We rent out robot cells for short production runs and need a three-jaw pneumatic gripper that centres round parts and has an open bore through its middle.
Units pass from customer to customer, get knocked, come back dirty and have their fingers changed every few weeks.

1. 600 a year, one size; works cost €260 or less.
2. 340 N closing force, summed over the jaws, at 6 bar with 20 mm fingers; 2.5 mm travel per jaw; parts up to 1.7 kg held by friction.
3. Centring repeats within 0.02 mm. A full stroke takes at most 0.05 s.
4. With a part off centre, one jaw may take the whole pull at 8 bar, our highest pressure.
5. Air: two M5 side ports to ISO 16030, and two M3 ports in the robot face, 15 mm apart on a line 20 mm off centre, one each side of a bolt.
6. Robot face: three M4 bolts on a 44 mm circle, and two 3 mm dowels on a 43 mm circle, midway between bolts. Some plates need M3 bolts from the front.
7. Each jaw: two M3 threads, 8 mm apart, under 5 mm H7 sleeve seats 2 mm deep.
8. Centre: M8 thread over a 6 mm H7 bore; attachments are tightened to 20 N m. Our sprung pusher needs three 3 mm holes on a 33 mm circle.
9. Two of our 4 mm round magnetic switches report open and closed. The closed signal must return at the same point after its switch is replaced.
10. At most 72 mm across, 42 mm high and 300 g.
11. IP40, in dry but dusty halls.
12. Seals replaceable on our bench; places for two small asset labels that nothing can catch.
13. The maker will be a general precision firm with machining, grinding, sheet metal, welding and plastics moulding, and with outside foundries, forges, extruders, heat treaters and platers.

## Design

**One pull, three jaws, and a hole where the rod should be**

The grip is 340 N over three jaws, so 113 N each, at the end of 20 mm fingers. It also covers the payload: 340 N × 0.1 friction ÷ 2 for safety is 17 N, or 1.7 kg. The harder case is a part off centre, when one jaw takes everything the drive can pull at 8 bar.

Three small radial cylinders would do for force. Each needs 113 N ÷ 0.6 N/mm² = 189 mm², a 15.5 mm bore before friction, and that fits in 72 mm. But each jaw would then move by itself, and centring would need a second mechanism. One piston along the axis, pulling a wedge with three slanted hooks, drives and centres the jaws with the same piece.

The middle must stay open and carry a tightened M8 attachment. A hollow piston rod would give the hole, but the attachment would travel with it. I therefore put a fixed tube through wedge and piston, with a seal sliding on it.

**Ramp angle and bore**

The ramps lean 35° from the axis, so 3.6 mm of piston travel gives 3.6 × tan 35° = 2.52 mm at each jaw, less 0.06 ÷ cos 35° = 0.07 mm for the hook's play in its slot. With friction of 0.15 on ramps and guides, the wedge passes on 1/tan(35° + 8.5°) − 0.15 = 0.90 of the piston's pull. At 45° that falls to 0.59. At 30° the piston needs 4.33 mm of travel, and the height to go with it, for force I don't need.

The cylinder is 36 mm and the stem 14 mm, which leaves 864 mm² for closing: 518 N at 6 bar and 691 N at 8 bar. Taking 7% off for the seals, 518 × 0.93 × 0.90 gives about 435 N at the jaws before the fingers' tilt adds friction. The 45° ramp would give 284 N, and a 32 mm bore with my ramp about 327 N; both fall short. With 20 mm fingers I estimate 385 N, still to be tested.

**Jaws that get knocked**

Ball carriages run lightly, but a knock dents their tracks. I use plain guides: three ribs on each side of a 7.5 mm wide jaw, 10.5 mm over the ribs. The finger force acts 26 mm above the middle rib, a moment of 3.0 N m. With pressure fading evenly along 21 mm of rib, the reactions lie 14 mm apart, some 210 N each. If only the two 1.2 mm lands at one edge carry it, the mean pressure is about 8 MPa.

Jaws and wedge are 16MnCr5, case hardened and ground. The finger threads are thus in steel, which suits frequent changes. The housing is 7075-T6, hard anodised. I estimate it at 130 g; in steel it would weigh about 360 g and break the mass limit alone.

Hardened guide strips in the housing would wear longer, but they add six ground pieces and their fixing. The price aim decides: the grooves are cut straight into the housing, broached to size and anodised, and the jaws are graded to them. Play is 0.02 mm a flank as cut and about 0.008 mm after anodising. When a guide wears out, the housing is replaced.

One jaw under the whole pull sees 691 ÷ sin 35° = 1,205 N square to the ramp. With the jaws closed only about 5.7 mm of ramp is engaged, so the hook's 3 mm neck carries a mean of about 70 MPa, with bending on top. The thinner place is the jaw itself, with 0.75 mm of wall beside the T-slot between the ribs. The slot's corners have a 0.5 mm radius for this reason.

**Housing, air and switches**

At 600 a year a casting die would still leave every bore, guide and groove to cut, so the housing is turned and milled from a slug, with the cylinder bored straight into it. The barrel is 50 mm across. The switch grooves leave 1.0 mm to the cylinder's relieved mouth, where 8 bar gives 0.8 × 18.5 ÷ 1.0 = 15 MPa.

The mouth is relieved to 37 mm so that the piston's seal passes the air inlet without touching it. The barrel wall is too thin for a full M5 thread with its drill run-out, so the side ports sit in a flat of the 65 mm flange above. Each meets an upright 2 mm passage from its M3 port below. Closing air enters through a 1.8 mm hole in the roof: 864 mm² × 140 mm/s is 121 cm³/s, or 48 m/s in that hole.

A third M5 port leads into the wedge's chamber, so that clean air can blow dust out through the jaw slots. It ships plugged.

The piston carries a bought ring magnet, which faces both switch grooves however the piston is turned. A small acetal stop clamps in one groove, and a new switch is pushed up against it.

**Piston, tube and covers**

The piston is turned from 7075-T6. Its hollow M11 × 0.75 nipple screws into the wedge's stem and is locked with a compound that also seals the thread. The nipple's undercut leaves 24 mm²: 29 MPa from the 691 N pull, on top of the tightening. The moving seals are three bought X-rings, on piston, stem and tube.

The tube is 7075-T6 too. Three lugs on its collar lie in pockets of the housing and take the attachment's torque: 20 N m at 10 mm radius on three flanks of about 7 mm² is 95 MPa. The tube's foot floats in an O-ring, so the lugs alone place it.

A 1.2 mm stainless cover, cut on the laser, clamps the lugs with three M2 screws. Below, a 7075-T6 rear cover closes the cylinder with a spigot, a pin and six M2.5 screws. The robot's M4 bolts pass through it into the housing, so those small screws don't carry the arm's loads. No cables run inside; switch cables leave through notches in the rear cover.

**Getting the hooks into the jaws**

The stem's seal goes in first, then the jaws are started in their guides. I hold the wedge 8.5 mm high with its stem in the bore and push each jaw in until its ramp stops on a hook. Pressing the wedge down draws all three jaws in together. The piston with its magnet and seals screws on from below with a two-pin driver. Rear cover, tube, top cover, plugs, stop and labels follow.

For new seals the tube and both covers come off and the piston unscrews; the stem's seal needs the wedge out too. That means breaking the locked thread, the slowest step of a rebuild. The compound also seals the joint, so a grade that the bench can break has to be chosen.

**Against the brief**

- Cost: not costed, and the check valve adds to it; both must be priced against the €260 before release. Serving it are the cylinder and guides cut straight into the housing, the sheet cover and standard seals.
- 340 N and 1.7 kg: to be tested. I estimate that the grip holds up to a friction of 0.18, so the grease matters. The friction from the fingers' tilt is still to be worked out at both ends of the travel.
- Jaw travel: missed, 2.52 − 0.07 = 2.45 mm against 2.5 mm. The piston's travel must grow to 3.7 mm, which gives 2.52 mm with the play taken off.
- Repeatability of 0.02 mm: to be tested. The ground stem has 0.015 mm of play after anodising.
- Stroke time: to be tested, with the check valve in the line; 3.6 mm at 140 mm/s is 0.026 s.
- Whole pull on one jaw: to be tested, because of the 0.75 mm wall and the guide: 691 × 0.93 × 0.90 is about 580 N at the finger, five times the 113 N, so the lands see some 40 MPa. The wall's bending must be calculated first, and the wall thickened if it yields.
- 8 bar: to be tested for leakage; the thinnest cylinder wall sees 15 MPa.
- Ports, robot face, finger face, centre thread and pusher holes: met, as drawn: M5 side ports with 4.5 mm of full thread; M3 ports 15 mm apart, 20 mm off centre; M4 on 44 mm and dowels on 43 mm; M3 threads 8 mm apart under 5 mm seats 2 mm deep; M8 over 6 mm; 3 mm holes on 33 mm. M3 bolts pass from the front through 6.4 mm notches.
- 20 N m at the centre: to be tested. The lugs bear with 95 MPa.
- Switches: two grooves take them; both signals, and the return of the closed one, are to be tested. The other switch has no stop and is set by hand.
- Size: met, 65 mm across with the jaws open (limit 72 mm) and 36.8 mm high (limit 42 mm). Mass: met, 260 g (limit 300 g).
- IP40: met; the gaps round the jaws are about 0.2 mm, and the test wire is 1 mm thick. Fine dust and liquids still get in.
- Seals on the bench: to be tested, for the locked thread.
- Labels: met; they lie 0.15 mm below the deck.

Nothing inside the gripper holds the grip if the air itself fails, and a bistable valve outside keeps it through a loss of current only. A part of 1.7 kg could then drop on someone, so a piloted check valve with a hand vent must ship with each gripper; it isn't in the model yet. It goes into the closing line, close to the gripper's side port or to the robot's plate, and the opening line pilots it. If the supply fails, it shuts the air in the cylinder; the vent lets that air out before anyone works on the gripper. How long the grip lasts depends on leakage, so before release it must be tested with the supply cut off.

design.py (build123d, millimetres) builds the pieces and their assembly, and ends with product, the parts list, where each made piece names the folder of its shop programs. Its other words: bodies: what moves as one, the first standing still; joins: how the copies of a body hold; joints: a tree, each at 0 in the pose drawn; stops: copies that meet at the end of a range; couples: gears, screws, belts and cables; order: each copy with the way it comes from, and how far; show: about six seconds of the product at work; stands: false if it is held, hung or bolted down; mounted: what a wall, door or bench holds; part_of: the larger machine; yearly: how many are made in a year; spec: the ratings, loads, sizes and flows of such a product; aside: pushed off its place meanwhile; drives: what moves each axis; tools: tool points with their payload; tolerances: datums, sizes and fits that matter, by piece.

FILE: design.py

from math import cos, radians, sin, tan

from build123d import *


# Heights named _Z count from the robot face, which is the origin of the housing and of the rear cover.
JAW_ANGLES = (90, 210, 330)
FLAT_ANGLES = (30, 150, 270)
FRONT = 270
EDGE, SMALL_EDGE = 0.3, 0.15

# Outside of the housing
BODY_D, BARREL_D = 65, 50
BASE_Z, FLANGE_Z, LEDGE_Z, DECK_Z = 4.5, 16.7, 25.7, 36
FLANGE_FLAT, DECK_FLAT = 27, 24
BEVEL_W, BEVEL_ANGLE = 1.5, 30
BEVEL_H = BEVEL_W / tan(radians(BEVEL_ANGLE))
BEVEL_BREAK = SMALL_EDGE / (1 - tan(radians(BEVEL_ANGLE)))  # height of the 45 degree break between bevel and deck
LEDGE_FILLET, LEDGE_CHAMFER = 0.5, 0.4
NOTCH_W, NOTCH_EDGE = 6.4, 0.25
PUSHER_R, PUSHER_D = 16.5, 3
PUSHER_DEPTH = 6.5
WINDOW_W, WINDOW_H, WINDOW_Z = 2, 4.5, 32.2
LABEL_SIDE, LABEL_R, LABEL_PITCH = 30, 18.5, 26
LABEL_L, LABEL_W, LABEL_T = 9, 3.2, 0.25
LABEL_GAP, LABEL_DEPTH = 0.15, 0.4

# Robot face: three M4 threads on a 44 mm circle, which also pass M3 bolts from above
MOUNT_R, MOUNT_D, MOUNT_DRILL = 22, 4, 3.3
MOUNT_THREAD, MOUNT_CLEAR = 8, 4.3
RIM_R = 21.5  # circle of the base screws, the pin and the dowel holes
DOWEL_ANGLES, DOWEL_D = (90, 330), 3  # H7 for ISO 2338 pins
PIN_ANGLE, PIN_D, PIN_L, PIN_SEAT, PIN_RUN_OUT = 210, 2, 6, 3, 0.5  # the pin is shut in between two blind holes
PIN_HOLE_D, PIN_HOLE_DEPTH = 2.03, 4.2  # a slip fit in the housing
BASE_SCREW_ANGLES = [jaw + side for jaw in JAW_ANGLES for side in (-20, 20)]
BASE_SCREW_D, BASE_SCREW_L, BASE_SCREW_THREAD, BASE_SCREW_CLEAR = 2.5, 8, 7.2, 2.9
BASE_HEAD_D, BASE_HEAD_DEPTH = 5, 2.7

# C-grooves for 4 mm round magnetic switches
SENSOR_ANGLES = (250, 170)
SENSOR_R, SENSOR_D, SENSOR_SLOT = 21.6, 4.2, 3.5
MOUTH_Z, MOUTH_D, MOUTH_FLOOR = 29.8, 5.4, 19.3
CABLE_NOTCH_R, CABLE_NOTCH_W, CABLE_NOTCH_SHIFT = 21.9, 5.3, 0.45
STOP_Z, STOP_SCREW_D = 24.8, 2
STOP_D, STOP_L, STOP_SCREW_L = 4.1, 6, 4
STOP_SCREW_TIP = SENSOR_R - SENSOR_D / 2 + 0.14  # its rim bears on the groove's round floor

# Cylinder; its mouth is relieved, so that the piston's seal passes the inlet without touching it
BORE_D, STEM_D, TUBE_D, STROKE, ROOF_Z = 36, 14, 8, 3.6, 16.4
RELIEF_D, RELIEF_Z = 37, 7.8
LEAD_W, LEAD_ANGLE = 0.35, 20  # lead-in for seals
LEAD_H = LEAD_W / tan(radians(LEAD_ANGLE))
BORE_Z = RELIEF_Z + (RELIEF_D - BORE_D) / 2 / tan(radians(LEAD_ANGLE))
X_CORD, X_LOBE, X_GROOVE_W, X_GROOVE_DEPTH = 1.78, 0.4, 2.15, 1.5  # X-rings to AS568 sizes 027, 015 and 011, squeezed 14 to 16%
STEM_SEAL_Z = 18.5
O_CORD, O_GROOVE_W, O_GROOVE_DEPTH = 1, 1.3, 0.8  # O-rings, squeezed 20%
SPIGOT_D, SPIGOT_Z, SPIGOT_SEAL_Z = 36.92, 7, 5.7
FOOT_Z, FOOT_SEAL_Z, FOOT_HOLE_D = 2.3, 4.5, 6.2
FOOT_SEAT_D = 8.15  # the tube's foot floats in its O-ring, clear of the anodised seat

# Air: M5 side ports to ISO 16030 in one flat of the flange, and M3 rear ports; the first of each pair opens the jaws, the second closes them
PORT_SIDE, PORT_ASIDES, PORT_Z = 30, (-7.5, 7.5), 21
PORT_D, PORT_FULL_THREAD, PORT_TAP_LEAD = 5, 4.5, 1.6
PORT_THREAD = PORT_FULL_THREAD + PORT_TAP_LEAD
PASSAGE_OUT, ROOF_INLET_OUT = 20, 14.5  # from the axis toward the ports' flat
PASSAGE_D, ROOF_INLET_D = 2, 1.8
CLOSING_PASSAGE_DEPTH = FLANGE_FLAT - ROOF_INLET_OUT + PASSAGE_D / 2
INLET_R, INLET_D, INLET_H = 16.8, 9, 1
REAR_PORT_D, REAR_PLUG_L, REAR_PLUG_SUNK = 3, 3, 0.1
PORT_SEAL_D, PORT_SEAT_D = 4, 5.1
PURGE_X, PURGE_Z, PURGE_SUNK = 10, 22.3, 0.2
PURGE_PLUG_L, PURGE_THREAD, PURGE_PASSAGE_DEPTH = 5, 6.5, 20

# Piston, from its underside; its ring magnet faces the sensor grooves however it is turned
PISTON_D, PISTON_BORE_D, PISTON_H = 35.8, 8.2, 13.2
PISTON_Z = SPIGOT_Z + STROKE
PAD_D, PAD_H, CROWN_H, SEAT_D, SEAT_H = 14, 0.6, 5.4, 18, ROOF_Z - PISTON_Z
PISTON_SEAL_H, TUBE_SEAL_H = 3.3, 2.1
MAGNET_D, MAGNET_BORE_D, MAGNET_H, MAGNET_GAP = 30, 25, 1.5, 0.1
WRENCH_R, WRENCH_ANGLES, WRENCH_D, WRENCH_DEPTH = 9.5, (0, 180), 2.5, 2.5  # holes for a two-pin driver

# The piston's hollow nipple screws into the wedge's stem, M11 x 0.75 to ISO 261, with 5 N m and a locking compound that also seals it
JOINT_D, JOINT_PITCH, JOINT_CHAMFER = 11, 0.75, 0.5
PILOT_D, PILOT_H = 11.17, 1.4
UNDERCUT_D, UNDERCUT_W = 9.9, 1.5
NUT_FROM, NUT_TO = 1.8, 7.2  # the thread in the stem

# Jaw and its multi-tooth guide; radii hold for the open jaw
JAW_W, JAW_END, PAD_START = 7.5, 32, 17.6
JAW_NOSE, NOSE_LEAD = 9.9, 0.8
JAW_Z, STEP_Z, JAW_TOP_Z = 26.5, 35, 36.8
ENTRY_R, ENTRY_Z = 12.2, 34  # the lowered nose passes under the raised hook until the ramp stops against it
JAW_CHAMFER, STEP_FILLET = 0.4, 0.5
RIB_Z, RIB_PITCH, RIB_COUNT, RIB_H, RIB_TIP, RIB_ANGLE = 28.3, 2.3, 3, 1.5, 0.6, 15
RIB_ZS = [RIB_Z + k * RIB_PITCH for k in range(RIB_COUNT)]
# Every flank bears on a ground land at the rib's tip and falls away behind it; between the ribs the wheel reaches only a narrow one
OUTER_LAND, INNER_LAND, RIB_RELIEF_ANGLE = 1.2, 0.35, 7
GUIDE_W, GUIDE_Z = 7.8, 26.3
GUIDE_PLAY = 0.02  # at each flank and rib tip as cut; anodising leaves 0.008, and the jaws are graded to their guides
FINGER_R, FINGER_PITCH, FINGER_D = 24.8, 8, 3
SLEEVE_D, SLEEVE_DEPTH = 5, 2  # H7 seats for 5 mm centring sleeves over M3 threads
FINGER_THREAD = 4.5

# Wedge hook; depths count square to the ramp from the floor of the jaw's T-slot
RAMP_ANGLE, RAMP_R = 35, 13.7  # the floor comes out of the jaw's step at this radius
T_SLOT_W, T_SLOT_H, THROAT_W, LIP_H = 6, 2.7, 3.3, 2.2
T_SLOT_FILLET = 0.5  # the hook's edges are chamfered by as much
HOOK_W, HOOK_NECK, HOOK_PLAY, HOOK_GROOVE, HOOK_END, HOOK_LEAD = 5.8, 3, 0.03, 2.6, 18.8, 0.6
JAW_STROKE = STROKE * tan(radians(RAMP_ANGLE))

# Wedge, from the end of its stem; its ground stem runs in the housing with 0.015 of play after anodising, and the tube's head, with 0.075, only limits its tilt
WEDGE_Z = PISTON_Z + SEAT_H
WEDGE_STEM_D, HUB_D, ARM_H, ARM_FILLET, WEDGE_H = 13.96, 13.6, 9.6, 2.6, 18.4
RUN_OUT_R, RUN_OUT_ANGLE = 0.5, 20  # the ground stem's run-out ends in a fillet under the arms
RUN_OUT_H = ARM_H - RUN_OUT_R
WEDGE_BORE_D, WEDGE_ROOM_D, WEDGE_ROOM_H = 11.2, 20, 16
POCKET_R, POCKET_Z = 16, 22  # room for the hooks when the jaws are closed

# Top cover and centre tube
COVER_D, COVER_FLAT, COVER_T, COVER_Z, COVER_HOLE_D, RECESS_D = 28.3, 13.8, 1.2, 35.2, 8.2, 28.6
COVER_SCREW_R, COVER_SCREW_D, COVER_HEAD_D, COVER_SINK_D = 10, 2, 3.8, 4.4  # ISO 14581 heads in ISO 15065 countersinks
COVER_SCREW_L, COVER_SCREW_THREAD, COVER_SCREW_CLEAR = 8, 5.2, 2.4
STAR_D, STAR_ROOT_D, STAR_DEPTH = 1.75, 1.27, 0.7  # ISO 10664 size 6
CENTRE_THREAD_D = 8  # M8 to ISO 261, for the user's attachments, which may be tightened to 20 N m
CENTRE_THREAD, CENTRE_D = 8, 6  # the thread's depth and the H7 bore under it
TUBE_SHANK_D, TUBE_HEAD_D, TUBE_HEAD_Z, TUBE_LIP_D, TUBE_LIP_H = 7.96, 11.1, 24.2, 9.8, 0.5
TUBE_SEAT_D, TUBE_SEAT_DEPTH, TUBE_Z = 10, 0.6, FOOT_Z + 0.2
TUBE_L = COVER_Z + TUBE_LIP_H - TUBE_Z
VENT_DEPTH, VENT_Z = 0.25, 32.6  # a flat along the tube's head vents the room over the piston's nipple into the wedge's chamber

# Three lugs on the tube's collar lie in pockets of the housing, clamped by the cover's screws, and take the attachment's torque;
# their flanks then centre the tube, clear of the wedge's bore
COLLAR_D, LUG_R, LUG_W, LUG_T, LUG_FILLET, LUG_HOLE_D = 14, 12, 4.9, 2.5, 2.6, 2.4
LUG_Z = COVER_Z - LUG_T
RECESS_Z = COVER_Z - 0.15  # the cover bears on the lugs, clear of its recess's floor
COLLAR_ROOM_D, LUG_POCKET_R, LUG_POCKET_W, LUG_POCKET_FILLET = 17.4, 13.4, 5.1, 1.5
LUG_PLACE, LUG_POCKET_PLACE = 0.01, 0.02  # plus or minus on each flank, from the tube's head and from the stem's bore

# ISO metric coarse threads: pitch by diameter
PITCH = {1.6: 0.35, 2: 0.4, 2.5: 0.45, 3: 0.5, 4: 0.7, 5: 0.8, 8: 1.25}
DRILL_POINT = 140
ON_FLOOR = (Align.CENTER, Align.CENTER, Align.MIN)


def tap_drill(d):
    return round(d - PITCH[d] + 0.001, 1) if d > 3 else round(d - PITCH[d], 2)


def tap_drill_depth(d, thread):
    return round(thread + 1.6 * PITCH[d], 1)


def polar(r, angle, z=0):
    return r * cos(radians(angle)), r * sin(radians(angle)), z


def turned(angles):
    return [Rot(0, 0, angle) for angle in angles]


def from_above(r, angles, z):
    return [Plane(polar(r, angle, z), z_dir=(0, 0, 1)) for angle in angles]


def from_below(r, angles, z):
    return [Plane(polar(r, angle, z), z_dir=(0, 0, -1)) for angle in angles]


def from_side(r, angle, z, aside=0):
    """A plane that looks outward at this angle, with its y upward."""
    across = Vector(polar(1, angle + 90))
    return Plane(Vector(polar(r, angle, z)) + across * aside, x_dir=across, z_dir=polar(1, angle))


def port_points(out, z):
    """A point on each side port's line, or under it, this far from the axis toward the ports' flat."""
    return [tuple(from_side(out, PORT_SIDE, z, aside).origin) for aside in PORT_ASIDES]


def ramp_plane(x, z):
    """The floor of a jaw's T-slot, looking inward and down, with its x up the ramp."""
    a = radians(RAMP_ANGLE)
    return Plane((x, 0, z), x_dir=(-sin(a), 0, cos(a)), z_dir=(-cos(a), 0, -sin(a)))


def across_ramp(ramp):
    """The plane of the T-slot's section, with its y from the floor toward the lips."""
    return Plane(ramp.origin, x_dir=ramp.y_dir, z_dir=ramp.x_dir)


def revolved(*corners):
    """A turned shape about z from its (radius, height) corners."""
    with BuildPart() as shape:
        with BuildSketch(Plane.XZ):
            Polygon(*corners, align=None)
        revolve(axis=Axis.Z)
    return shape.part


def point_length(d):
    return d / 2 / tan(radians(DRILL_POINT / 2))


def drilled(d, depth):
    """A blind hole down from z = 0, ending in the drill's point."""
    return revolved((0, 0), (d / 2, 0), (d / 2, -depth), (0, -depth - point_length(d)))


def tapped(d, thread):
    """A blind tapped hole down from z = 0."""
    core, depth = tap_drill(d), tap_drill_depth(d, thread)
    return revolved((0, 0), (d / 2, 0), (d / 2, -thread), (core / 2, -thread), (core / 2, -depth), (0, -depth - point_length(core)))


def lead_in(d, width=EDGE):
    """The 45 degree chamfer at the mouth of a hole, down from z = 0."""
    return revolved((0, 0), (d / 2 + width, 0), (d / 2 - width, -2 * width), (0, -2 * width))


def chamfered_slot(length, width, depth):
    """An oblong pocket down from z = 0, this long between its centres, with a broken upper edge."""
    with BuildPart() as slot:
        with BuildSketch(Plane.XY.offset(-depth)):
            SlotCenterToCenter(length, width)
        extrude(amount=depth - SMALL_EDGE)
        extrude(slot.faces().sort_by(Axis.Z)[-1], amount=SMALL_EDGE, taper=-45)
    return slot.part


def cut(shape, places):
    with Locations(*places):
        add(shape, mode=Mode.SUBTRACT)


def flank(rib_z, way):
    """The (y, z) corners of a rib's upper (way 1) or lower flank: its root, the inner end of its land, and its tip."""
    land = OUTER_LAND if rib_z == RIB_ZS[-1 if way > 0 else 0] else INNER_LAND
    tip, thick = JAW_W / 2 + RIB_H, RIB_TIP / 2 + land * tan(radians(RIB_ANGLE))
    corners = (JAW_W / 2, thick + (RIB_H - land) * tan(radians(RIB_RELIEF_ANGLE))), (tip - land, thick), (tip, RIB_TIP / 2)
    return [(y, rib_z + way * dz) for y, dz in corners]


def jaw_ribs():
    """One side of the jaw's toothed section, upward, as (y, z) corners."""
    return [corner for z in RIB_ZS for corner in (*flank(z, -1), *reversed(flank(z, 1)))]


def guide_grooves():
    """The same for the guide, whose flanks and floors stand off the ribs by the play."""
    a, tip = radians(RIB_ANGLE), JAW_W / 2 + RIB_H
    upper = [(y, RIB_TIP / 2 + (tip - y) * tan(a) + GUIDE_PLAY / cos(a)) for y in (tip + GUIDE_PLAY, GUIDE_W / 2)]
    groove = [*((y, -dz) for y, dz in reversed(upper)), *upper]
    return [(y, z + dz) for z in RIB_ZS for y, dz in groove]


def both_sides(side):
    return [*side, *((-y, z) for y, z in reversed(side))]


def side_relief():
    """What is milled off one side of the housing, here the side toward +x: two flats, the ledge, the bevel and the bolt notch."""
    out = BODY_D / 2 + 1
    with BuildPart() as relief:
        with BuildSketch(Plane.XZ) as section:
            Polygon((FLANGE_FLAT, FLANGE_Z), (out, FLANGE_Z), (out, DECK_Z), (DECK_FLAT - BEVEL_W - SMALL_EDGE, DECK_Z),
                    (DECK_FLAT - BEVEL_W + BEVEL_BREAK * BEVEL_W / BEVEL_H, DECK_Z - BEVEL_BREAK), (DECK_FLAT, DECK_Z - BEVEL_H), (DECK_FLAT, LEDGE_Z),
                    (FLANGE_FLAT - LEDGE_CHAMFER, LEDGE_Z), (FLANGE_FLAT, LEDGE_Z - LEDGE_CHAMFER), align=None)
            fillet(section.vertices().sort_by_distance((DECK_FLAT, LEDGE_Z, 0))[0], LEDGE_FILLET)
        extrude(amount=BODY_D / 2, both=True)
        with BuildPart() as notch:
            with BuildSketch(Plane.XY.offset(LEDGE_Z)):
                SlotCenterPoint((FLANGE_FLAT, 0), (MOUNT_R, 0), NOTCH_W)
            extrude(amount=DECK_Z - LEDGE_Z - NOTCH_EDGE)
            fillet(notch.edges().group_by(Axis.Z)[0], LEDGE_FILLET)
            extrude(notch.faces().sort_by(Axis.Z)[-1], amount=NOTCH_EDGE, taper=-45)
    return relief.part


def jaw_guide():
    """The toothed slot for a jaw along +x, and the pocket under it for the hook."""
    half = GUIDE_W / 2
    with BuildPart() as guide:
        with BuildSketch(Plane.YZ):
            Polygon(*both_sides([(half, GUIDE_Z), *guide_grooves(), (half, DECK_Z - SMALL_EDGE), (half + SMALL_EDGE, DECK_Z)]), align=None)
        extrude(amount=BODY_D / 2 + 1)
        with BuildSketch(Plane.XY.offset(POCKET_Z)):
            SlotCenterPoint((POCKET_R / 2, 0), (POCKET_R, 0), GUIDE_W)
        extrude(amount=GUIDE_Z - POCKET_Z)
    return guide.part


def sensor_groove():
    """A C-groove toward +x, with the round mouth at its top."""
    with BuildPart() as groove:
        with BuildSketch(Plane.XY.offset(BASE_Z)):
            with Locations((SENSOR_R, 0)):
                Circle(SENSOR_D / 2)
                Rectangle(BODY_D / 2 - SENSOR_R, SENSOR_SLOT, align=(Align.MIN, Align.CENTER))
        extrude(amount=MOUTH_Z - BASE_Z)
        with BuildSketch(from_side(MOUTH_FLOOR, 0, MOUTH_Z)):
            Circle(MOUTH_D / 2)
        extrude(amount=BODY_D / 2 - MOUTH_FLOOR)
    return groove.part


def label_places(z):
    return [Rot(0, 0, LABEL_SIDE) * Location((LABEL_R, side * LABEL_PITCH / 2, z), (0, 0, 90)) for side in (-1, 1)]


def port_places():
    return [from_side(FLANGE_FLAT, PORT_SIDE, PORT_Z, aside) for aside in PORT_ASIDES]


def inlet_point(r, z):
    """On the radius through the opening passage."""
    x, y, _ = Vector(port_points(PASSAGE_OUT, 0)[0]).normalized() * r
    return x, y, z


def lug_pocket():
    """The pocket toward +x for one lug of the centre tube."""
    with BuildPart() as pocket:
        with BuildSketch(Plane.XY.offset(LUG_Z)):
            RectangleRounded(LUG_POCKET_R, LUG_POCKET_W, LUG_POCKET_FILLET, align=(Align.MIN, Align.CENTER))
        extrude(amount=RECESS_Z - LUG_Z - EDGE)
        extrude(pocket.faces().sort_by(Axis.Z)[-1], amount=EDGE, taper=-45)
    return pocket.part


def make_housing():
    body, barrel, bore, relief, stem, room = BODY_D / 2, BARREL_D / 2, BORE_D / 2, RELIEF_D / 2, STEM_D / 2, COLLAR_ROOM_D / 2
    seal, seal_low, seal_high = stem + X_GROOVE_DEPTH, STEM_SEAL_Z - X_GROOVE_W / 2, STEM_SEAL_Z + X_GROOVE_W / 2
    with BuildPart() as housing:
        # Turned blank with the cylinder, the stem's bore, the room for the tube's collar and the cover's recess
        add(revolved(
            (relief + LEAD_W, BASE_Z), (barrel - EDGE, BASE_Z), (barrel, BASE_Z + EDGE), (barrel, FLANGE_Z), (body - EDGE, FLANGE_Z), (body, FLANGE_Z + EDGE),
            (body, DECK_Z - EDGE), (body - EDGE, DECK_Z), (RECESS_D / 2, DECK_Z), (RECESS_D / 2, RECESS_Z),
            (room, RECESS_Z), (room, LUG_Z), (stem + EDGE, LUG_Z), (stem, LUG_Z - EDGE),
            (stem, seal_high), (seal, seal_high), (seal, seal_low), (stem, seal_low), (stem, ROOF_Z + EDGE), (stem + EDGE, ROOF_Z),
            (bore, ROOF_Z), (bore, BORE_Z), (relief, RELIEF_Z), (relief, BASE_Z + LEAD_H)))
        cut(side_relief(), turned(FLAT_ANGLES))
        cut(jaw_guide(), turned(JAW_ANGLES))
        cut(sensor_groove(), turned(SENSOR_ANGLES))

        # Deck: lug pockets with the cover screws' holes, pusher holes with their windows, pockets for the name plates
        cut(lug_pocket(), turned(FLAT_ANGLES))
        cut(tapped(COVER_SCREW_D, COVER_SCREW_THREAD), from_above(COVER_SCREW_R, FLAT_ANGLES, LUG_Z))
        cut(drilled(PUSHER_D, PUSHER_DEPTH), from_above(PUSHER_R, FLAT_ANGLES, DECK_Z))
        cut(lead_in(PUSHER_D, SMALL_EDGE), from_above(PUSHER_R, FLAT_ANGLES, DECK_Z))
        with BuildSketch(*[from_side(PUSHER_R, angle, WINDOW_Z) for angle in FLAT_ANGLES]):
            SlotOverall(WINDOW_H, WINDOW_W, rotation=90)
        extrude(amount=MOUNT_R - PUSHER_R, mode=Mode.SUBTRACT)
        cut(chamfered_slot(LABEL_L - LABEL_W, LABEL_W + 2 * LABEL_GAP, LABEL_DEPTH), label_places(DECK_Z))

        # Mounting holes, and the fixing of the rear cover
        with Locations(*from_below(MOUNT_R, FLAT_ANGLES, BASE_Z)):
            CounterBoreHole(MOUNT_DRILL / 2, MOUNT_D / 2, MOUNT_THREAD, LEDGE_Z - BASE_Z)
        cut(lead_in(MOUNT_DRILL), from_above(MOUNT_R, FLAT_ANGLES, LEDGE_Z))
        cut(tapped(BASE_SCREW_D, BASE_SCREW_THREAD), from_below(RIM_R, BASE_SCREW_ANGLES, BASE_Z))
        cut(drilled(PIN_HOLE_D, PIN_HOLE_DEPTH), from_below(RIM_R, [PIN_ANGLE], BASE_Z))
        cut(lead_in(PIN_HOLE_D), from_below(RIM_R, [PIN_ANGLE], BASE_Z))

        # Each side port meets an upright passage from its rear port
        cut(tapped(PORT_D, PORT_THREAD), port_places())
        cut(lead_in(PORT_D, SMALL_EDGE), port_places())
        cut(drilled(PASSAGE_D, PORT_Z - BASE_Z), [Plane(point, z_dir=(0, 0, -1)) for point in port_points(PASSAGE_OUT, BASE_Z)])
        # The opening air enters through the relief, the closing air through the roof
        with Locations(inlet_point(INLET_R, RELIEF_Z - INLET_H)):
            Cylinder(INLET_D / 2, INLET_H, align=ON_FLOOR, mode=Mode.SUBTRACT)
        cut(drilled(PASSAGE_D, CLOSING_PASSAGE_DEPTH), port_places()[1:])
        cut(drilled(ROOF_INLET_D, PORT_Z - ROOF_Z), [Plane(port_points(ROOF_INLET_OUT, ROOF_Z)[1], z_dir=(0, 0, -1))])

        # Purge port into the wedge's chamber
        purge = [from_side(FLANGE_FLAT, FRONT, PURGE_Z, PURGE_X)]
        cut(tapped(PORT_D, PURGE_THREAD), purge)
        cut(lead_in(PORT_D, SMALL_EDGE), purge)
        cut(drilled(PASSAGE_D, PURGE_PASSAGE_DEPTH), purge)
    return housing.part


def cable_notch_places():
    """The inner ends of the rear cover's notches; the second is the mirror image of the first."""
    return [Rot(0, 0, angle) * Pos(CABLE_NOTCH_R, side * CABLE_NOTCH_SHIFT) for angle, side in zip(SENSOR_ANGLES, (1, -1))]


def make_rear_cover():
    rim, spigot, seat = BARREL_D / 2, SPIGOT_D / 2, FOOT_SEAT_D / 2
    outer, inner, half = RELIEF_D / 2 - O_GROOVE_DEPTH, TUBE_SHANK_D / 2 + O_GROOVE_DEPTH, O_GROOVE_W / 2
    with BuildPart() as cover:
        add(revolved(
            (FOOT_HOLE_D / 2, 0), (rim - EDGE, 0), (rim, EDGE), (rim, BASE_Z - EDGE), (rim - EDGE, BASE_Z), (spigot, BASE_Z),
            (spigot, SPIGOT_SEAL_Z - half), (outer, SPIGOT_SEAL_Z - half), (outer, SPIGOT_SEAL_Z + half), (spigot, SPIGOT_SEAL_Z + half),
            (spigot, SPIGOT_Z - EDGE), (spigot - EDGE, SPIGOT_Z), (seat + EDGE, SPIGOT_Z), (seat, SPIGOT_Z - EDGE),
            (seat, FOOT_SEAL_Z + half), (inner, FOOT_SEAL_Z + half), (inner, FOOT_SEAL_Z - half), (seat, FOOT_SEAL_Z - half),
            (seat, FOOT_Z), (FOOT_HOLE_D / 2, FOOT_Z)))
        cut(chamfered_slot(CABLE_NOTCH_W, CABLE_NOTCH_W, BASE_Z), [place * Pos(CABLE_NOTCH_W / 2, 0, BASE_Z) for place in cable_notch_places()])
        with BuildSketch():
            with Locations(*[polar(MOUNT_R, angle) for angle in FLAT_ANGLES]):
                Circle(MOUNT_CLEAR / 2)
            with Locations(*[polar(RIM_R, angle) for angle in DOWEL_ANGLES]):
                Circle(DOWEL_D / 2)
        extrude(amount=BASE_Z, mode=Mode.SUBTRACT)
        with Locations(*from_below(RIM_R, BASE_SCREW_ANGLES, 0)):
            CounterBoreHole(BASE_SCREW_CLEAR / 2, BASE_HEAD_D / 2, BASE_HEAD_DEPTH, BASE_Z)
        with Locations(*port_points(PASSAGE_OUT, BASE_Z)):
            CounterBoreHole(REAR_PORT_D / 2, PORT_SEAT_D / 2, O_GROOVE_DEPTH, BASE_Z)
        cut(drilled(PIN_D, PIN_SEAT + PIN_RUN_OUT), from_above(RIM_R, [PIN_ANGLE], BASE_Z))
        cut(lead_in(PIN_D), from_above(RIM_R, [PIN_ANGLE], BASE_Z))
        cut(lead_in(DOWEL_D), from_below(RIM_R, DOWEL_ANGLES, 0))
    return cover.part


def make_piston():
    rim, bore, pilot, nipple, half = PISTON_D / 2, PISTON_BORE_D / 2, PILOT_D / 2, JOINT_D / 2, X_GROOVE_W / 2
    outer, inner, low, high = BORE_D / 2 - X_GROOVE_DEPTH, TUBE_D / 2 + X_GROOVE_DEPTH, SEAT_H + PILOT_H, SEAT_H + PILOT_H + UNDERCUT_W
    with BuildPart() as piston:
        add(revolved(
            (bore + EDGE, 0), (PAD_D / 2, 0), (PAD_D / 2 + PAD_H, PAD_H), (rim, PAD_H),
            (rim, PISTON_SEAL_H - half), (outer, PISTON_SEAL_H - half), (outer, PISTON_SEAL_H + half), (rim, PISTON_SEAL_H + half),
            (rim, CROWN_H - EDGE), (rim - EDGE, CROWN_H), (SEAT_D / 2 + SEAT_H - CROWN_H, CROWN_H), (SEAT_D / 2, SEAT_H),
            (pilot, SEAT_H), (pilot, low), (UNDERCUT_D / 2, low), (UNDERCUT_D / 2, high), (nipple, high), (nipple, PISTON_H - JOINT_CHAMFER), (nipple - JOINT_CHAMFER, PISTON_H),
            (bore + EDGE, PISTON_H), (bore, PISTON_H - EDGE),
            (bore, TUBE_SEAL_H + half), (inner, TUBE_SEAL_H + half), (inner, TUBE_SEAL_H - half), (bore, TUBE_SEAL_H - half), (bore, EDGE)))
        with BuildSketch(Plane.XY.offset(CROWN_H)):
            Circle(MAGNET_D / 2 + MAGNET_GAP)
            Circle(MAGNET_BORE_D / 2 - MAGNET_GAP, mode=Mode.SUBTRACT)
        extrude(amount=-MAGNET_H, mode=Mode.SUBTRACT)
        cut(drilled(WRENCH_D, WRENCH_DEPTH), from_below(WRENCH_R, WRENCH_ANGLES, PAD_H))
        cut(lead_in(WRENCH_D), from_below(WRENCH_R, WRENCH_ANGLES, PAD_H))
    return piston.part


def hook_relief():
    """What is milled off an arm along +x to leave its T-hook: all beyond the ramp, a slanted groove in each side, and the four edges."""
    ramp = ramp_plane(RAMP_R, STEP_Z - WEDGE_Z)
    with BuildPart() as relief:
        with BuildSketch(ramp.offset(HOOK_PLAY)):
            Rectangle(2 * HOOK_END, 2 * HOOK_W)
        extrude(amount=-WEDGE_H)
        with BuildSketch(ramp.offset(T_SLOT_H - HOOK_PLAY)):
            Rectangle(2 * HOOK_END, 2 * HOOK_W)
            Rectangle(2 * HOOK_END, HOOK_NECK, mode=Mode.SUBTRACT)
        extrude(amount=HOOK_GROOVE)
        with BuildSketch(across_ramp(ramp)):
            with Locations((0, T_SLOT_H / 2)):
                Rectangle(2 * HOOK_W, T_SLOT_H - 2 * HOOK_PLAY)
            with BuildSketch(mode=Mode.SUBTRACT) as head:
                with Locations((0, T_SLOT_H / 2)):
                    Rectangle(HOOK_W, T_SLOT_H - 2 * HOOK_PLAY)
                chamfer(head.vertices(), T_SLOT_FILLET)
        extrude(amount=HOOK_END, both=True)
    return relief.part


def run_out_start(r):
    """The height at which the slope of the stem's run-out has this radius."""
    return RUN_OUT_H - (r - HUB_D / 2) / tan(radians(RUN_OUT_ANGLE))


def make_wedge():
    stem, hub, nut, bore, room = WEDGE_STEM_D / 2, HUB_D / 2, JOINT_D / 2, WEDGE_BORE_D / 2, WEDGE_ROOM_D / 2
    with BuildPart() as wedge:
        add(revolved((0, 0), (stem - LEAD_W, 0), (stem, LEAD_H), (stem, run_out_start(stem)), (hub, RUN_OUT_H), (0, RUN_OUT_H)))
        with BuildSketch(Plane.XY.offset(RUN_OUT_H)) as star:
            Circle(hub)
            with Locations(*turned(JAW_ANGLES)):
                Rectangle(HOOK_END, HOOK_W, align=(Align.MIN, Align.CENTER))
            chamfer(star.vertices().filter_by(lambda corner: corner.center().length > HOOK_END), HOOK_LEAD)
            fillet(star.vertices().filter_by(lambda corner: corner.center().length < HUB_D), ARM_FILLET)
        extrude(amount=WEDGE_H - RUN_OUT_H)
        # The arms' underside, with its fillet into the hub
        with BuildSketch(Plane.XZ):
            SlotCenterPoint((HOOK_END, RUN_OUT_H), (hub + RUN_OUT_R, RUN_OUT_H), 2 * RUN_OUT_R)
        revolve(axis=Axis.Z, mode=Mode.SUBTRACT)
        cut(hook_relief(), turned(JAW_ANGLES))
        # Pilot and thread for the piston, the bore round the tube's head, and the room for its collar
        add(revolved((0, 0), (bore + EDGE, 0), (bore, EDGE), (bore, NUT_FROM), (nut, NUT_FROM), (nut, NUT_TO), (bore, NUT_TO),
                     (bore, WEDGE_ROOM_H - EDGE), (bore + EDGE, WEDGE_ROOM_H), (room, WEDGE_ROOM_H), (room, WEDGE_H), (0, WEDGE_H)), mode=Mode.SUBTRACT)
    return wedge.part


def make_jaw():
    """The origin is the middle of the lower edge of the outer end; the jaw reaches toward -x."""
    half, length, top, step = JAW_W / 2, JAW_END - JAW_NOSE, JAW_TOP_Z - JAW_Z, STEP_Z - JAW_Z
    pad, entry, lip, ramp = PAD_START - JAW_END, ENTRY_R - JAW_END, ENTRY_Z - JAW_Z, ramp_plane(RAMP_R - JAW_END, step)
    with BuildPart() as jaw:
        with BuildSketch(Plane.YZ):
            side = [(half, JAW_Z), *jaw_ribs(), (half, JAW_TOP_Z - JAW_CHAMFER), (half - JAW_CHAMFER, JAW_TOP_Z)]
            Polygon(*both_sides([(y, z - JAW_Z) for y, z in side]), align=None)
        extrude(amount=-length)
        # The step that passes under the top cover, and the lower one that lets the hook in
        with BuildSketch(Plane.XZ) as relief:
            Polygon((-length, lip), (entry, lip), (entry, step), (pad, step), (pad, top - JAW_CHAMFER), (pad + JAW_CHAMFER, top), (-length, top), align=None)
            fillet([relief.vertices().sort_by_distance(corner)[0] for corner in ((entry, lip, 0), (pad, step, 0))], STEP_FILLET)
        extrude(amount=JAW_W, both=True, mode=Mode.SUBTRACT)
        chamfer(jaw.edges().filter_by(Axis.Y).group_by(Axis.Z)[-1].sort_by(Axis.X)[-1], SMALL_EDGE)
        # Lead-in of the ribs
        with BuildSketch() as plan:
            Rectangle(length, JAW_W + 2 * RIB_H, align=(Align.MAX, Align.CENTER))
            chamfer(plan.vertices().group_by(Axis.X)[0], NOSE_LEAD)
        extrude(amount=top, mode=Mode.INTERSECT)
        # Slanted nose with the T-slot for the hook
        split(bisect_by=ramp.offset(T_SLOT_H + LIP_H), keep=Keep.BOTTOM)
        with BuildSketch(across_ramp(ramp)):
            RectangleRounded(T_SLOT_W, T_SLOT_H, T_SLOT_FILLET, align=(Align.CENTER, Align.MIN))
        extrude(amount=length, both=True, mode=Mode.SUBTRACT)
        with BuildSketch(ramp):
            Rectangle(2 * length, THROAT_W)
        extrude(amount=T_SLOT_H + LIP_H, mode=Mode.SUBTRACT)
        # Finger face
        with Locations((FINGER_R - JAW_END, 0, top)):
            with GridLocations(FINGER_PITCH, 0, 2, 1):
                Hole(SLEEVE_D / 2, SLEEVE_DEPTH)
                add(lead_in(SLEEVE_D, SMALL_EDGE), mode=Mode.SUBTRACT)
                cut(tapped(FINGER_D, FINGER_THREAD), [Pos(0, 0, -SLEEVE_DEPTH)])
    return jaw.part


def make_centre_tube():
    """The origin is at the foot, which slides into the rear cover."""
    shank, head, lip, neck, shoulder = TUBE_SHANK_D / 2, TUBE_HEAD_D / 2, TUBE_LIP_D / 2, TUBE_HEAD_Z - TUBE_Z, COVER_Z - TUBE_Z
    with BuildPart() as tube:
        add(revolved((0, 0), (shank - LEAD_W, 0), (shank, LEAD_H), (shank, neck), (head - EDGE, neck), (head, neck + EDGE),
                     (head, shoulder), (lip, shoulder), (lip, TUBE_L - SMALL_EDGE), (lip - SMALL_EDGE, TUBE_L), (0, TUBE_L)))
        with BuildSketch(Plane.XY.offset(LUG_Z - TUBE_Z)) as collar:
            Circle(COLLAR_D / 2)
            with Locations(*turned(FLAT_ANGLES)):
                Rectangle(LUG_POCKET_R, LUG_W, align=(Align.MIN, Align.CENTER))
            fillet(collar.vertices().filter_by(lambda corner: corner.center().length < LUG_R), LUG_FILLET)
            Circle(LUG_R, mode=Mode.INTERSECT)
            with Locations(*[polar(COVER_SCREW_R, angle) for angle in FLAT_ANGLES]):
                Circle(LUG_HOLE_D / 2, mode=Mode.SUBTRACT)
        extrude(amount=LUG_T)
        # Vent along the head
        with Locations((head - VENT_DEPTH, 0, neck)):
            Box(VENT_DEPTH, TUBE_HEAD_D, VENT_Z - TUBE_HEAD_Z, align=(Align.MIN, Align.CENTER, Align.MIN), mode=Mode.SUBTRACT)
        with Locations((0, 0, TUBE_L)):
            Hole(CENTRE_D / 2)
        cut(tapped(CENTRE_THREAD_D, CENTRE_THREAD), [Pos(0, 0, TUBE_L)])
        cut(lead_in(CENTRE_THREAD_D, SMALL_EDGE), [Pos(0, 0, TUBE_L)])
    return tube.part


def make_top_cover():
    with BuildPart() as cover:
        with BuildSketch():
            Circle(COVER_D / 2)
            RegularPolygon(COVER_FLAT, 3, major_radius=False, rotation=FLAT_ANGLES[0], mode=Mode.INTERSECT)
            Circle(COVER_HOLE_D / 2, mode=Mode.SUBTRACT)
        extrude(amount=COVER_T)
        with Locations(*from_above(COVER_SCREW_R, FLAT_ANGLES, COVER_T)):
            CounterSinkHole(COVER_SCREW_CLEAR / 2, COVER_SINK_D / 2, counter_sink_angle=90)
        # The seat for the lip round the tube's mouth
        Cylinder(TUBE_SEAT_D / 2, TUBE_SEAT_DEPTH, align=ON_FLOOR, mode=Mode.SUBTRACT)
    return cover.part


def make_sensor_stop():
    with BuildPart() as stop:
        Cylinder(STOP_D / 2, STOP_L)
        chamfer(stop.edges().filter_by(GeomType.CIRCLE), EDGE)
        Cylinder(STOP_SCREW_D / 2, 2 * STOP_D, rotation=(0, 90, 0), mode=Mode.SUBTRACT)
    return stop.part


def make_name_plate():
    with BuildPart() as plate:
        with BuildSketch():
            SlotOverall(LABEL_L, LABEL_W)
        extrude(amount=LABEL_T)
    return plate.part


def cap_screw(d, length, head_d, key):
    with BuildPart() as screw:
        add(revolved((0, -length), (0.4 * d, -length), (d / 2, 0.1 * d - length), (d / 2, 0), (head_d / 2, 0), (head_d / 2, 0.9 * d), (head_d / 2 - 0.1 * d, d), (0, d)))
        with BuildSketch(Plane.XY.offset(d)):
            RegularPolygon(key / 2, 6, major_radius=False)
        extrude(amount=-0.55 * d, mode=Mode.SUBTRACT)
    return screw.part


def set_screw(d, length, key):
    with BuildPart() as screw:
        add(revolved((0, -length), (0.38 * d, -length), (d / 2, 0.12 * d - length), (d / 2, -0.1 * d), (0.4 * d, 0), (0, 0)))
        with BuildSketch():
            RegularPolygon(key / 2, 6, major_radius=False)
        extrude(amount=-0.4 * length, mode=Mode.SUBTRACT)
    return screw.part


def make_cover_screw():
    shank, head, height = COVER_SCREW_D / 2, COVER_HEAD_D / 2, (COVER_SINK_D - COVER_SCREW_D) / 2
    with BuildPart() as screw:
        add(revolved((0, -COVER_SCREW_L), (0.8 * shank, -COVER_SCREW_L), (shank, 0.2 * shank - COVER_SCREW_L), (shank, -height), (head, head - shank - height), (head, 0), (0, 0)))
        with BuildSketch():
            Circle(STAR_D / 2)
            with PolarLocations(STAR_ROOT_D * 3 / 4, 6):
                Circle(STAR_ROOT_D / 4, mode=Mode.SUBTRACT)
        extrude(amount=-STAR_DEPTH, mode=Mode.SUBTRACT)
    return screw.part


def o_ring(mean_d):
    with BuildPart() as ring:
        Torus(mean_d / 2, O_CORD / 2)
    return ring.part


def x_ring(mean_d):
    with BuildPart() as ring:
        with BuildSketch(Plane.XZ):
            with Locations((mean_d / 2, 0)):
                Rectangle(X_CORD - X_LOBE, X_CORD - X_LOBE)
                with GridLocations(X_CORD - 2 * X_LOBE, X_CORD - 2 * X_LOBE, 2, 2):
                    Circle(X_LOBE)
        revolve(axis=Axis.Z)
    return ring.part


def make_base_screw():
    return cap_screw(BASE_SCREW_D, BASE_SCREW_L, head_d=4.5, key=2)


def make_rear_port_plug():
    return set_screw(REAR_PORT_D, REAR_PLUG_L, key=1.5)


def make_purge_plug():
    return set_screw(PORT_D, PURGE_PLUG_L, key=2.5)


def make_stop_screw():
    return set_screw(STOP_SCREW_D, STOP_SCREW_L, key=0.9)


def make_locating_pin():
    with BuildPart() as pin:
        Cylinder(PIN_D / 2, PIN_L, align=ON_FLOOR)
        chamfer(pin.edges().filter_by(GeomType.CIRCLE), SMALL_EDGE)
    return pin.part


def make_magnet():
    with BuildPart() as ring:
        Cylinder(MAGNET_D / 2, MAGNET_H, align=ON_FLOOR)
        Hole(MAGNET_BORE_D / 2)
        chamfer(ring.edges().filter_by(GeomType.CIRCLE), EDGE)
    return ring.part


# Each ring lies in the middle of its gland, with its free section
def make_piston_seal():
    return x_ring(BORE_D - X_GROOVE_DEPTH)


def make_stem_seal():
    return x_ring(STEM_D + X_GROOVE_DEPTH)


def make_tube_seal():
    return x_ring(TUBE_D + X_GROOVE_DEPTH)


def make_cover_seal():
    return o_ring(RELIEF_D - O_GROOVE_DEPTH)


def make_foot_seal():
    return o_ring(TUBE_SHANK_D + O_GROOVE_DEPTH)


def make_passage_seal():
    return o_ring(PORT_SEAL_D)

if __name__ == "__main__":
    jaw, name_plate, port_seal = make_jaw(), make_name_plate(), make_passage_seal()
    cover_screw, base_screw, rear_plug = make_cover_screw(), make_base_screw(), make_rear_port_plug()
    assembly = Compound(children=[
        Location() * make_housing(),  # Housing-1
        Location() * make_rear_cover(),  # Rear cover-1
        Pos(0, 0, PISTON_Z) * make_piston(),  # Piston-1
        Pos(0, 0, WEDGE_Z) * make_wedge(),  # Wedge-1
        *[turn * Pos(JAW_END, 0, JAW_Z) * jaw for turn in turned(JAW_ANGLES)],  # Jaw
        Pos(0, 0, TUBE_Z) * make_centre_tube(),  # Centre tube-1
        Pos(0, 0, COVER_Z) * make_top_cover(),  # Top cover-1
        Rot(0, 0, SENSOR_ANGLES[0]) * Pos(SENSOR_R + (SENSOR_D - STOP_D) / 2, 0, STOP_Z) * make_sensor_stop(),  # Sensor stop-1
        *[place * name_plate for place in label_places(DECK_Z - LABEL_DEPTH)],  # Name plate
        *[place.location * cover_screw for place in from_above(COVER_SCREW_R, FLAT_ANGLES, COVER_Z + COVER_T)],  # Cover screw
        *[place.location * base_screw for place in from_below(RIM_R, BASE_SCREW_ANGLES, BASE_HEAD_DEPTH)],  # Base screw
        *[Location(point, (180, 0, 0)) * rear_plug for point in port_points(PASSAGE_OUT, REAR_PLUG_SUNK)],  # Rear port plug
        from_side(FLANGE_FLAT - PURGE_SUNK, FRONT, PURGE_Z, PURGE_X).location * make_purge_plug(),  # Purge plug-1
        from_side(STOP_SCREW_TIP + STOP_SCREW_L, SENSOR_ANGLES[0], STOP_Z).location * make_stop_screw(),  # Stop screw-1
        Pos(polar(RIM_R, PIN_ANGLE, BASE_Z - PIN_SEAT)) * make_locating_pin(),  # Locating pin-1
        Pos(0, 0, PISTON_Z + CROWN_H - MAGNET_H) * make_magnet(),  # Magnet-1
        Pos(0, 0, PISTON_Z + PISTON_SEAL_H) * make_piston_seal(),  # Piston seal-1
        Pos(0, 0, PISTON_Z + TUBE_SEAL_H) * make_tube_seal(),  # Tube seal-1
        Pos(0, 0, STEM_SEAL_Z) * make_stem_seal(),  # Stem seal-1
        Pos(0, 0, SPIGOT_SEAL_Z) * make_cover_seal(),  # Cover seal-1
        Pos(0, 0, FOOT_SEAL_Z) * make_foot_seal(),  # Foot seal-1
        *[Pos(point) * port_seal for point in port_points(PASSAGE_OUT, BASE_Z - O_GROOVE_DEPTH / 2)],  # Passage seal
    ])


def copies(name, count):
    return [f"{name}-{k + 1}" for k in range(count)]


def lug_flanks(width, z, place):
    """The tolerance on both flanks of each lug or pocket, which rises from this height."""
    return [{"at": tuple(from_side(COVER_SCREW_R, angle, z + LUG_T / 2, side * width / 2).origin), "place": place} for angle in FLAT_ANGLES for side in (-1, 1)]


FINGER_L = 20  # the length of finger for which the gripping force is rated
CLOSING_FORCE = 518
UP, DOWN = [0, 0, 1], [0, 0, -1]
ANODISED = "#80765a anodised aluminium"

product = {
    "name": "Three-jaw pneumatic centric gripper with centre bore",
    "yearly": 600,
    "pieces": {
        "Housing": {"folder": "housing", "material": "aluminium 7075-T6", "finish": ANODISED},
        "Rear cover": {"folder": "rear_cover", "material": "aluminium 7075-T6", "finish": ANODISED},
        "Piston": {"folder": "piston", "material": "aluminium 7075-T6", "finish": ANODISED,
                   "threads": [{"male": True, "d": JOINT_D, "pitch": JOINT_PITCH, "from": [0, 0, SEAT_H + PILOT_H + UNDERCUT_W], "to": [0, 0, PISTON_H]}]},
        "Wedge": {"folder": "wedge", "material": "case-hardening steel 16MnCr5", "finish": "steel",
                  "threads": [{"male": False, "d": JOINT_D, "pitch": JOINT_PITCH, "from": [0, 0, NUT_FROM], "to": [0, 0, NUT_TO]}]},
        "Jaw": {"folder": "jaw", "material": "case-hardening steel 16MnCr5", "finish": "#2c2f3e blackened steel"},
        "Centre tube": {"folder": "centre_tube", "material": "aluminium 7075-T6", "finish": ANODISED},
        "Top cover": {"folder": "top_cover", "material": "stainless steel 304", "finish": "#574f4f stainless steel"},
        "Sensor stop": {"folder": "sensor_stop", "material": "acetal (POM)", "finish": "black plastic"},
        "Name plate": {"folder": "name_plate", "material": "PET", "finish": "#2440a0 plastic"},
        "Cover screw": {"bought": "ISO 14581 M2x8 countersunk hexalobular screw", "material": "steel", "finish": "zinc steel", "grams": 0.21,  # set in threadlocker
                        "threads": [{"male": True, "d": COVER_SCREW_D, "pitch": PITCH[COVER_SCREW_D], "from": [0, 0, -COVER_T], "to": [0, 0, -COVER_SCREW_L]}]},
        "Base screw": {"bought": "ISO4762 M2.5x8"},  # 0.7 N m, set in threadlocker
        "Rear port plug": {"bought": "ISO4026 M3x3"},  # set in thread sealant
        "Purge plug": {"bought": "ISO4026 M5x5", "finish": "zinc steel"},  # set in thread sealant
        "Stop screw": {"bought": "ISO4026 M2x4"},
        "Locating pin": {"bought": "ISO2338 2x6"},
        "Magnet": {"bought": "ring magnet 30x25x1.5, plastic-bonded NdFeB, magnetised along its axis", "material": "neodymium", "finish": "dark grey plastic", "grams": 1.9},  # 5 mT at the switches
        "Piston seal": {"bought": "X-ring 33.05x1.78 NBR 70", "material": "rubber NBR", "finish": "black rubber", "grams": 0.35},
        "Stem seal": {"bought": "X-ring 14x1.78 NBR 70", "material": "rubber NBR", "finish": "black rubber", "grams": 0.15},
        "Tube seal": {"bought": "X-ring 7.65x1.78 NBR 70", "material": "rubber NBR", "finish": "black rubber", "grams": 0.09},
        "Cover seal": {"bought": "ORING 35x1", "material": "rubber NBR"},
        "Foot seal": {"bought": "ORING 7.5x1", "material": "rubber NBR"},
        "Passage seal": {"bought": "ORING 3x1", "material": "rubber NBR"},
    },
    "bodies": {
        "housing": ["Housing-1"],
        "piston": ["Piston-1", "Wedge-1", "Magnet-1", "Piston seal-1", "Tube seal-1"],
        **{f"jaw {k + 1}": [name] for k, name in enumerate(copies("Jaw", 3))},
    },
    "joins": [
        ["Magnet-1", "Piston-1", "glue"],
        ["Wedge-1", "Piston-1", "glue"],  # the locking compound in their thread
        *[[name, "Housing-1", "glue"] for name in copies("Name plate", 2)],
    ],
    "joints": [
        {"name": "piston", "type": "slide", "on": "housing", "moves": "piston", "at": [0, 0, STEM_SEAL_Z], "axis": UP, "range": [-STROKE, 0]},
        *[{"name": f"jaw {k + 1}", "type": "slide", "on": "housing", "moves": f"jaw {k + 1}", "at": polar(FINGER_R, angle, RIB_ZS[1]),
           "axis": polar(1, angle), "range": [-JAW_STROKE, 0]} for k, angle in enumerate(JAW_ANGLES)],
    ],
    "stops": [
        {"joint": "piston", "at": 0, "between": ["Piston-1", "Housing-1"]},
        {"joint": "piston", "at": -STROKE, "between": ["Piston-1", "Rear cover-1"]},
    ],
    "couples": [{"follows": f"jaw {k + 1}", "drive": "piston", "ratio": JAW_STROKE / STROKE, "between": [name, "Wedge-1"]} for k, name in enumerate(copies("Jaw", 3))],
    # Supply: air at 2 to 8 bar from a bistable 5/2 valve outside, which keeps the grip if its current fails; there are no cables or boards inside.
    # Closing, 864 mm2 give 518 N at 6 bar and 691 N at 8 bar; opening, 968 mm2 give 580 N.
    # Hooks, ribs and stem run in lithium grease with MoS2, the seals in pneumatic grease; at a friction of 0.15 the jaws close with 385 N in all, and with the rated 340 N up to 0.18.
    "drives": [{"joint": "piston", "by": ["Housing-1", "Piston-1"], "rated": CLOSING_FORCE, "peak": 691, "speed": 140}],
    "tools": [{"on": "Jaw-1", "at": polar(FINGER_R, JAW_ANGLES[0], JAW_TOP_Z), "payload_kg": 1.7}],  # the fingers of all three jaws share this load
    "order": [
        {"put": ["Housing-1"]},
        {"put": ["Stem seal-1"], "from": DOWN, "travel": 20},
        *[{"put": [name], "from": polar(1, angle), "travel": 25} for name, angle in zip(copies("Jaw", 3), JAW_ANGLES)],
        # The wedge is held 8.5 mm up with its stem in the bore, and each jaw is pushed in until its ramp stops against the hook's tip; pressed home, the wedge draws all three in
        {"put": ["Wedge-1"], "from": UP, "travel": 22, "aside": {name: polar(HOOK_END - RAMP_R, angle) for name, angle in zip(copies("Jaw", 3), JAW_ANGLES)}},
        {"group": "piston", "steps": [
            {"put": ["Piston-1"]},
            {"put": ["Magnet-1"], "from": UP, "travel": 12},
            {"put": ["Piston seal-1"], "from": UP, "travel": 12},
            {"put": ["Tube seal-1"], "from": DOWN, "travel": 6}]},
        {"put": ["@piston"], "from": DOWN, "travel": 22},  # screwed into the stem with a two-pin driver, while the wedge is held down
        {"group": "rear cover", "steps": [
            {"put": ["Rear cover-1"]},
            {"put": ["Locating pin-1"], "from": UP, "travel": 8},
            {"put": ["Cover seal-1", "Foot seal-1", *copies("Passage seal", 2)], "from": UP, "travel": 6},
            {"put": copies("Rear port plug", 2), "from": DOWN, "travel": 6}]},
        {"put": ["@rear cover"], "from": DOWN, "travel": 10},
        {"put": copies("Base screw", 6), "from": DOWN, "travel": 14},
        {"put": ["Centre tube-1"], "from": UP, "travel": 40},
        {"put": ["Top cover-1"], "from": UP, "travel": 6},
        {"put": copies("Cover screw", 3), "from": UP, "travel": 10},
        {"put": ["Purge plug-1"], "from": polar(1, FRONT), "travel": 8},
        {"put": ["Sensor stop-1"], "from": DOWN, "travel": 32},
        {"put": ["Stop screw-1"], "from": polar(1, SENSOR_ANGLES[0]), "travel": 12},
        {"put": copies("Name plate", 2), "from": UP, "travel": 5},
    ],
    "show": [
        {"move": {"piston": -STROKE}, "seconds": 1.5},
        {"move": {"piston": 0}, "seconds": 1.5},
        {"move": {"piston": -STROKE}, "seconds": 1.5},
        {"move": {"piston": 0}, "seconds": 1.5},
    ],
    "tolerances": {
        "Housing": {"features": lug_flanks(LUG_POCKET_W, LUG_Z, LUG_POCKET_PLACE)},
        "Centre tube": {"features": lug_flanks(LUG_W, LUG_Z - TUBE_Z, LUG_PLACE)},
    },
    "part_of": "robot arm",
    "stands": False,
    "mounted": ["Rear cover-1"],  # it lies on the robot's adapter plate, whose bolts go through it into the housing
    "spec": {
        "grams": 260, "size": [BODY_D, None, JAW_TOP_Z], "ip": 40,
        "mates": [["Housing-1", "PCD 44"], ["Housing-1", "M5"], ["Rear cover-1", "M3"], ["Centre tube-1", "M8"], ["Jaw-1", "M3"]],
        "work": [{"drive": "piston", "by": "fluid", "out": "jaw 1", "travel": 2.5, "newtons": 340, "rated": CLOSING_FORCE}],
        "loads": [{"in": "Housing-1", "bar": 8}, *[{"on": name, "newtons": 113, "way": polar(1, angle), "at": polar(FINGER_R, angle, JAW_TOP_Z + FINGER_L)} for name, angle in zip(copies("Jaw", 3), JAW_ANGLES)]],
        "flows": [{"of": "air", "bar": 6, "in": tuple(port.offset(-1).origin), "out": inlet, "bore": 1.2}
                  for port, inlet in zip(port_places(), (inlet_point(RELIEF_D / 2 + 0.5, RELIEF_Z - INLET_H / 2), port_points(ROOF_INLET_OUT, ROOF_Z + 0.5)[1]))],
    },
}
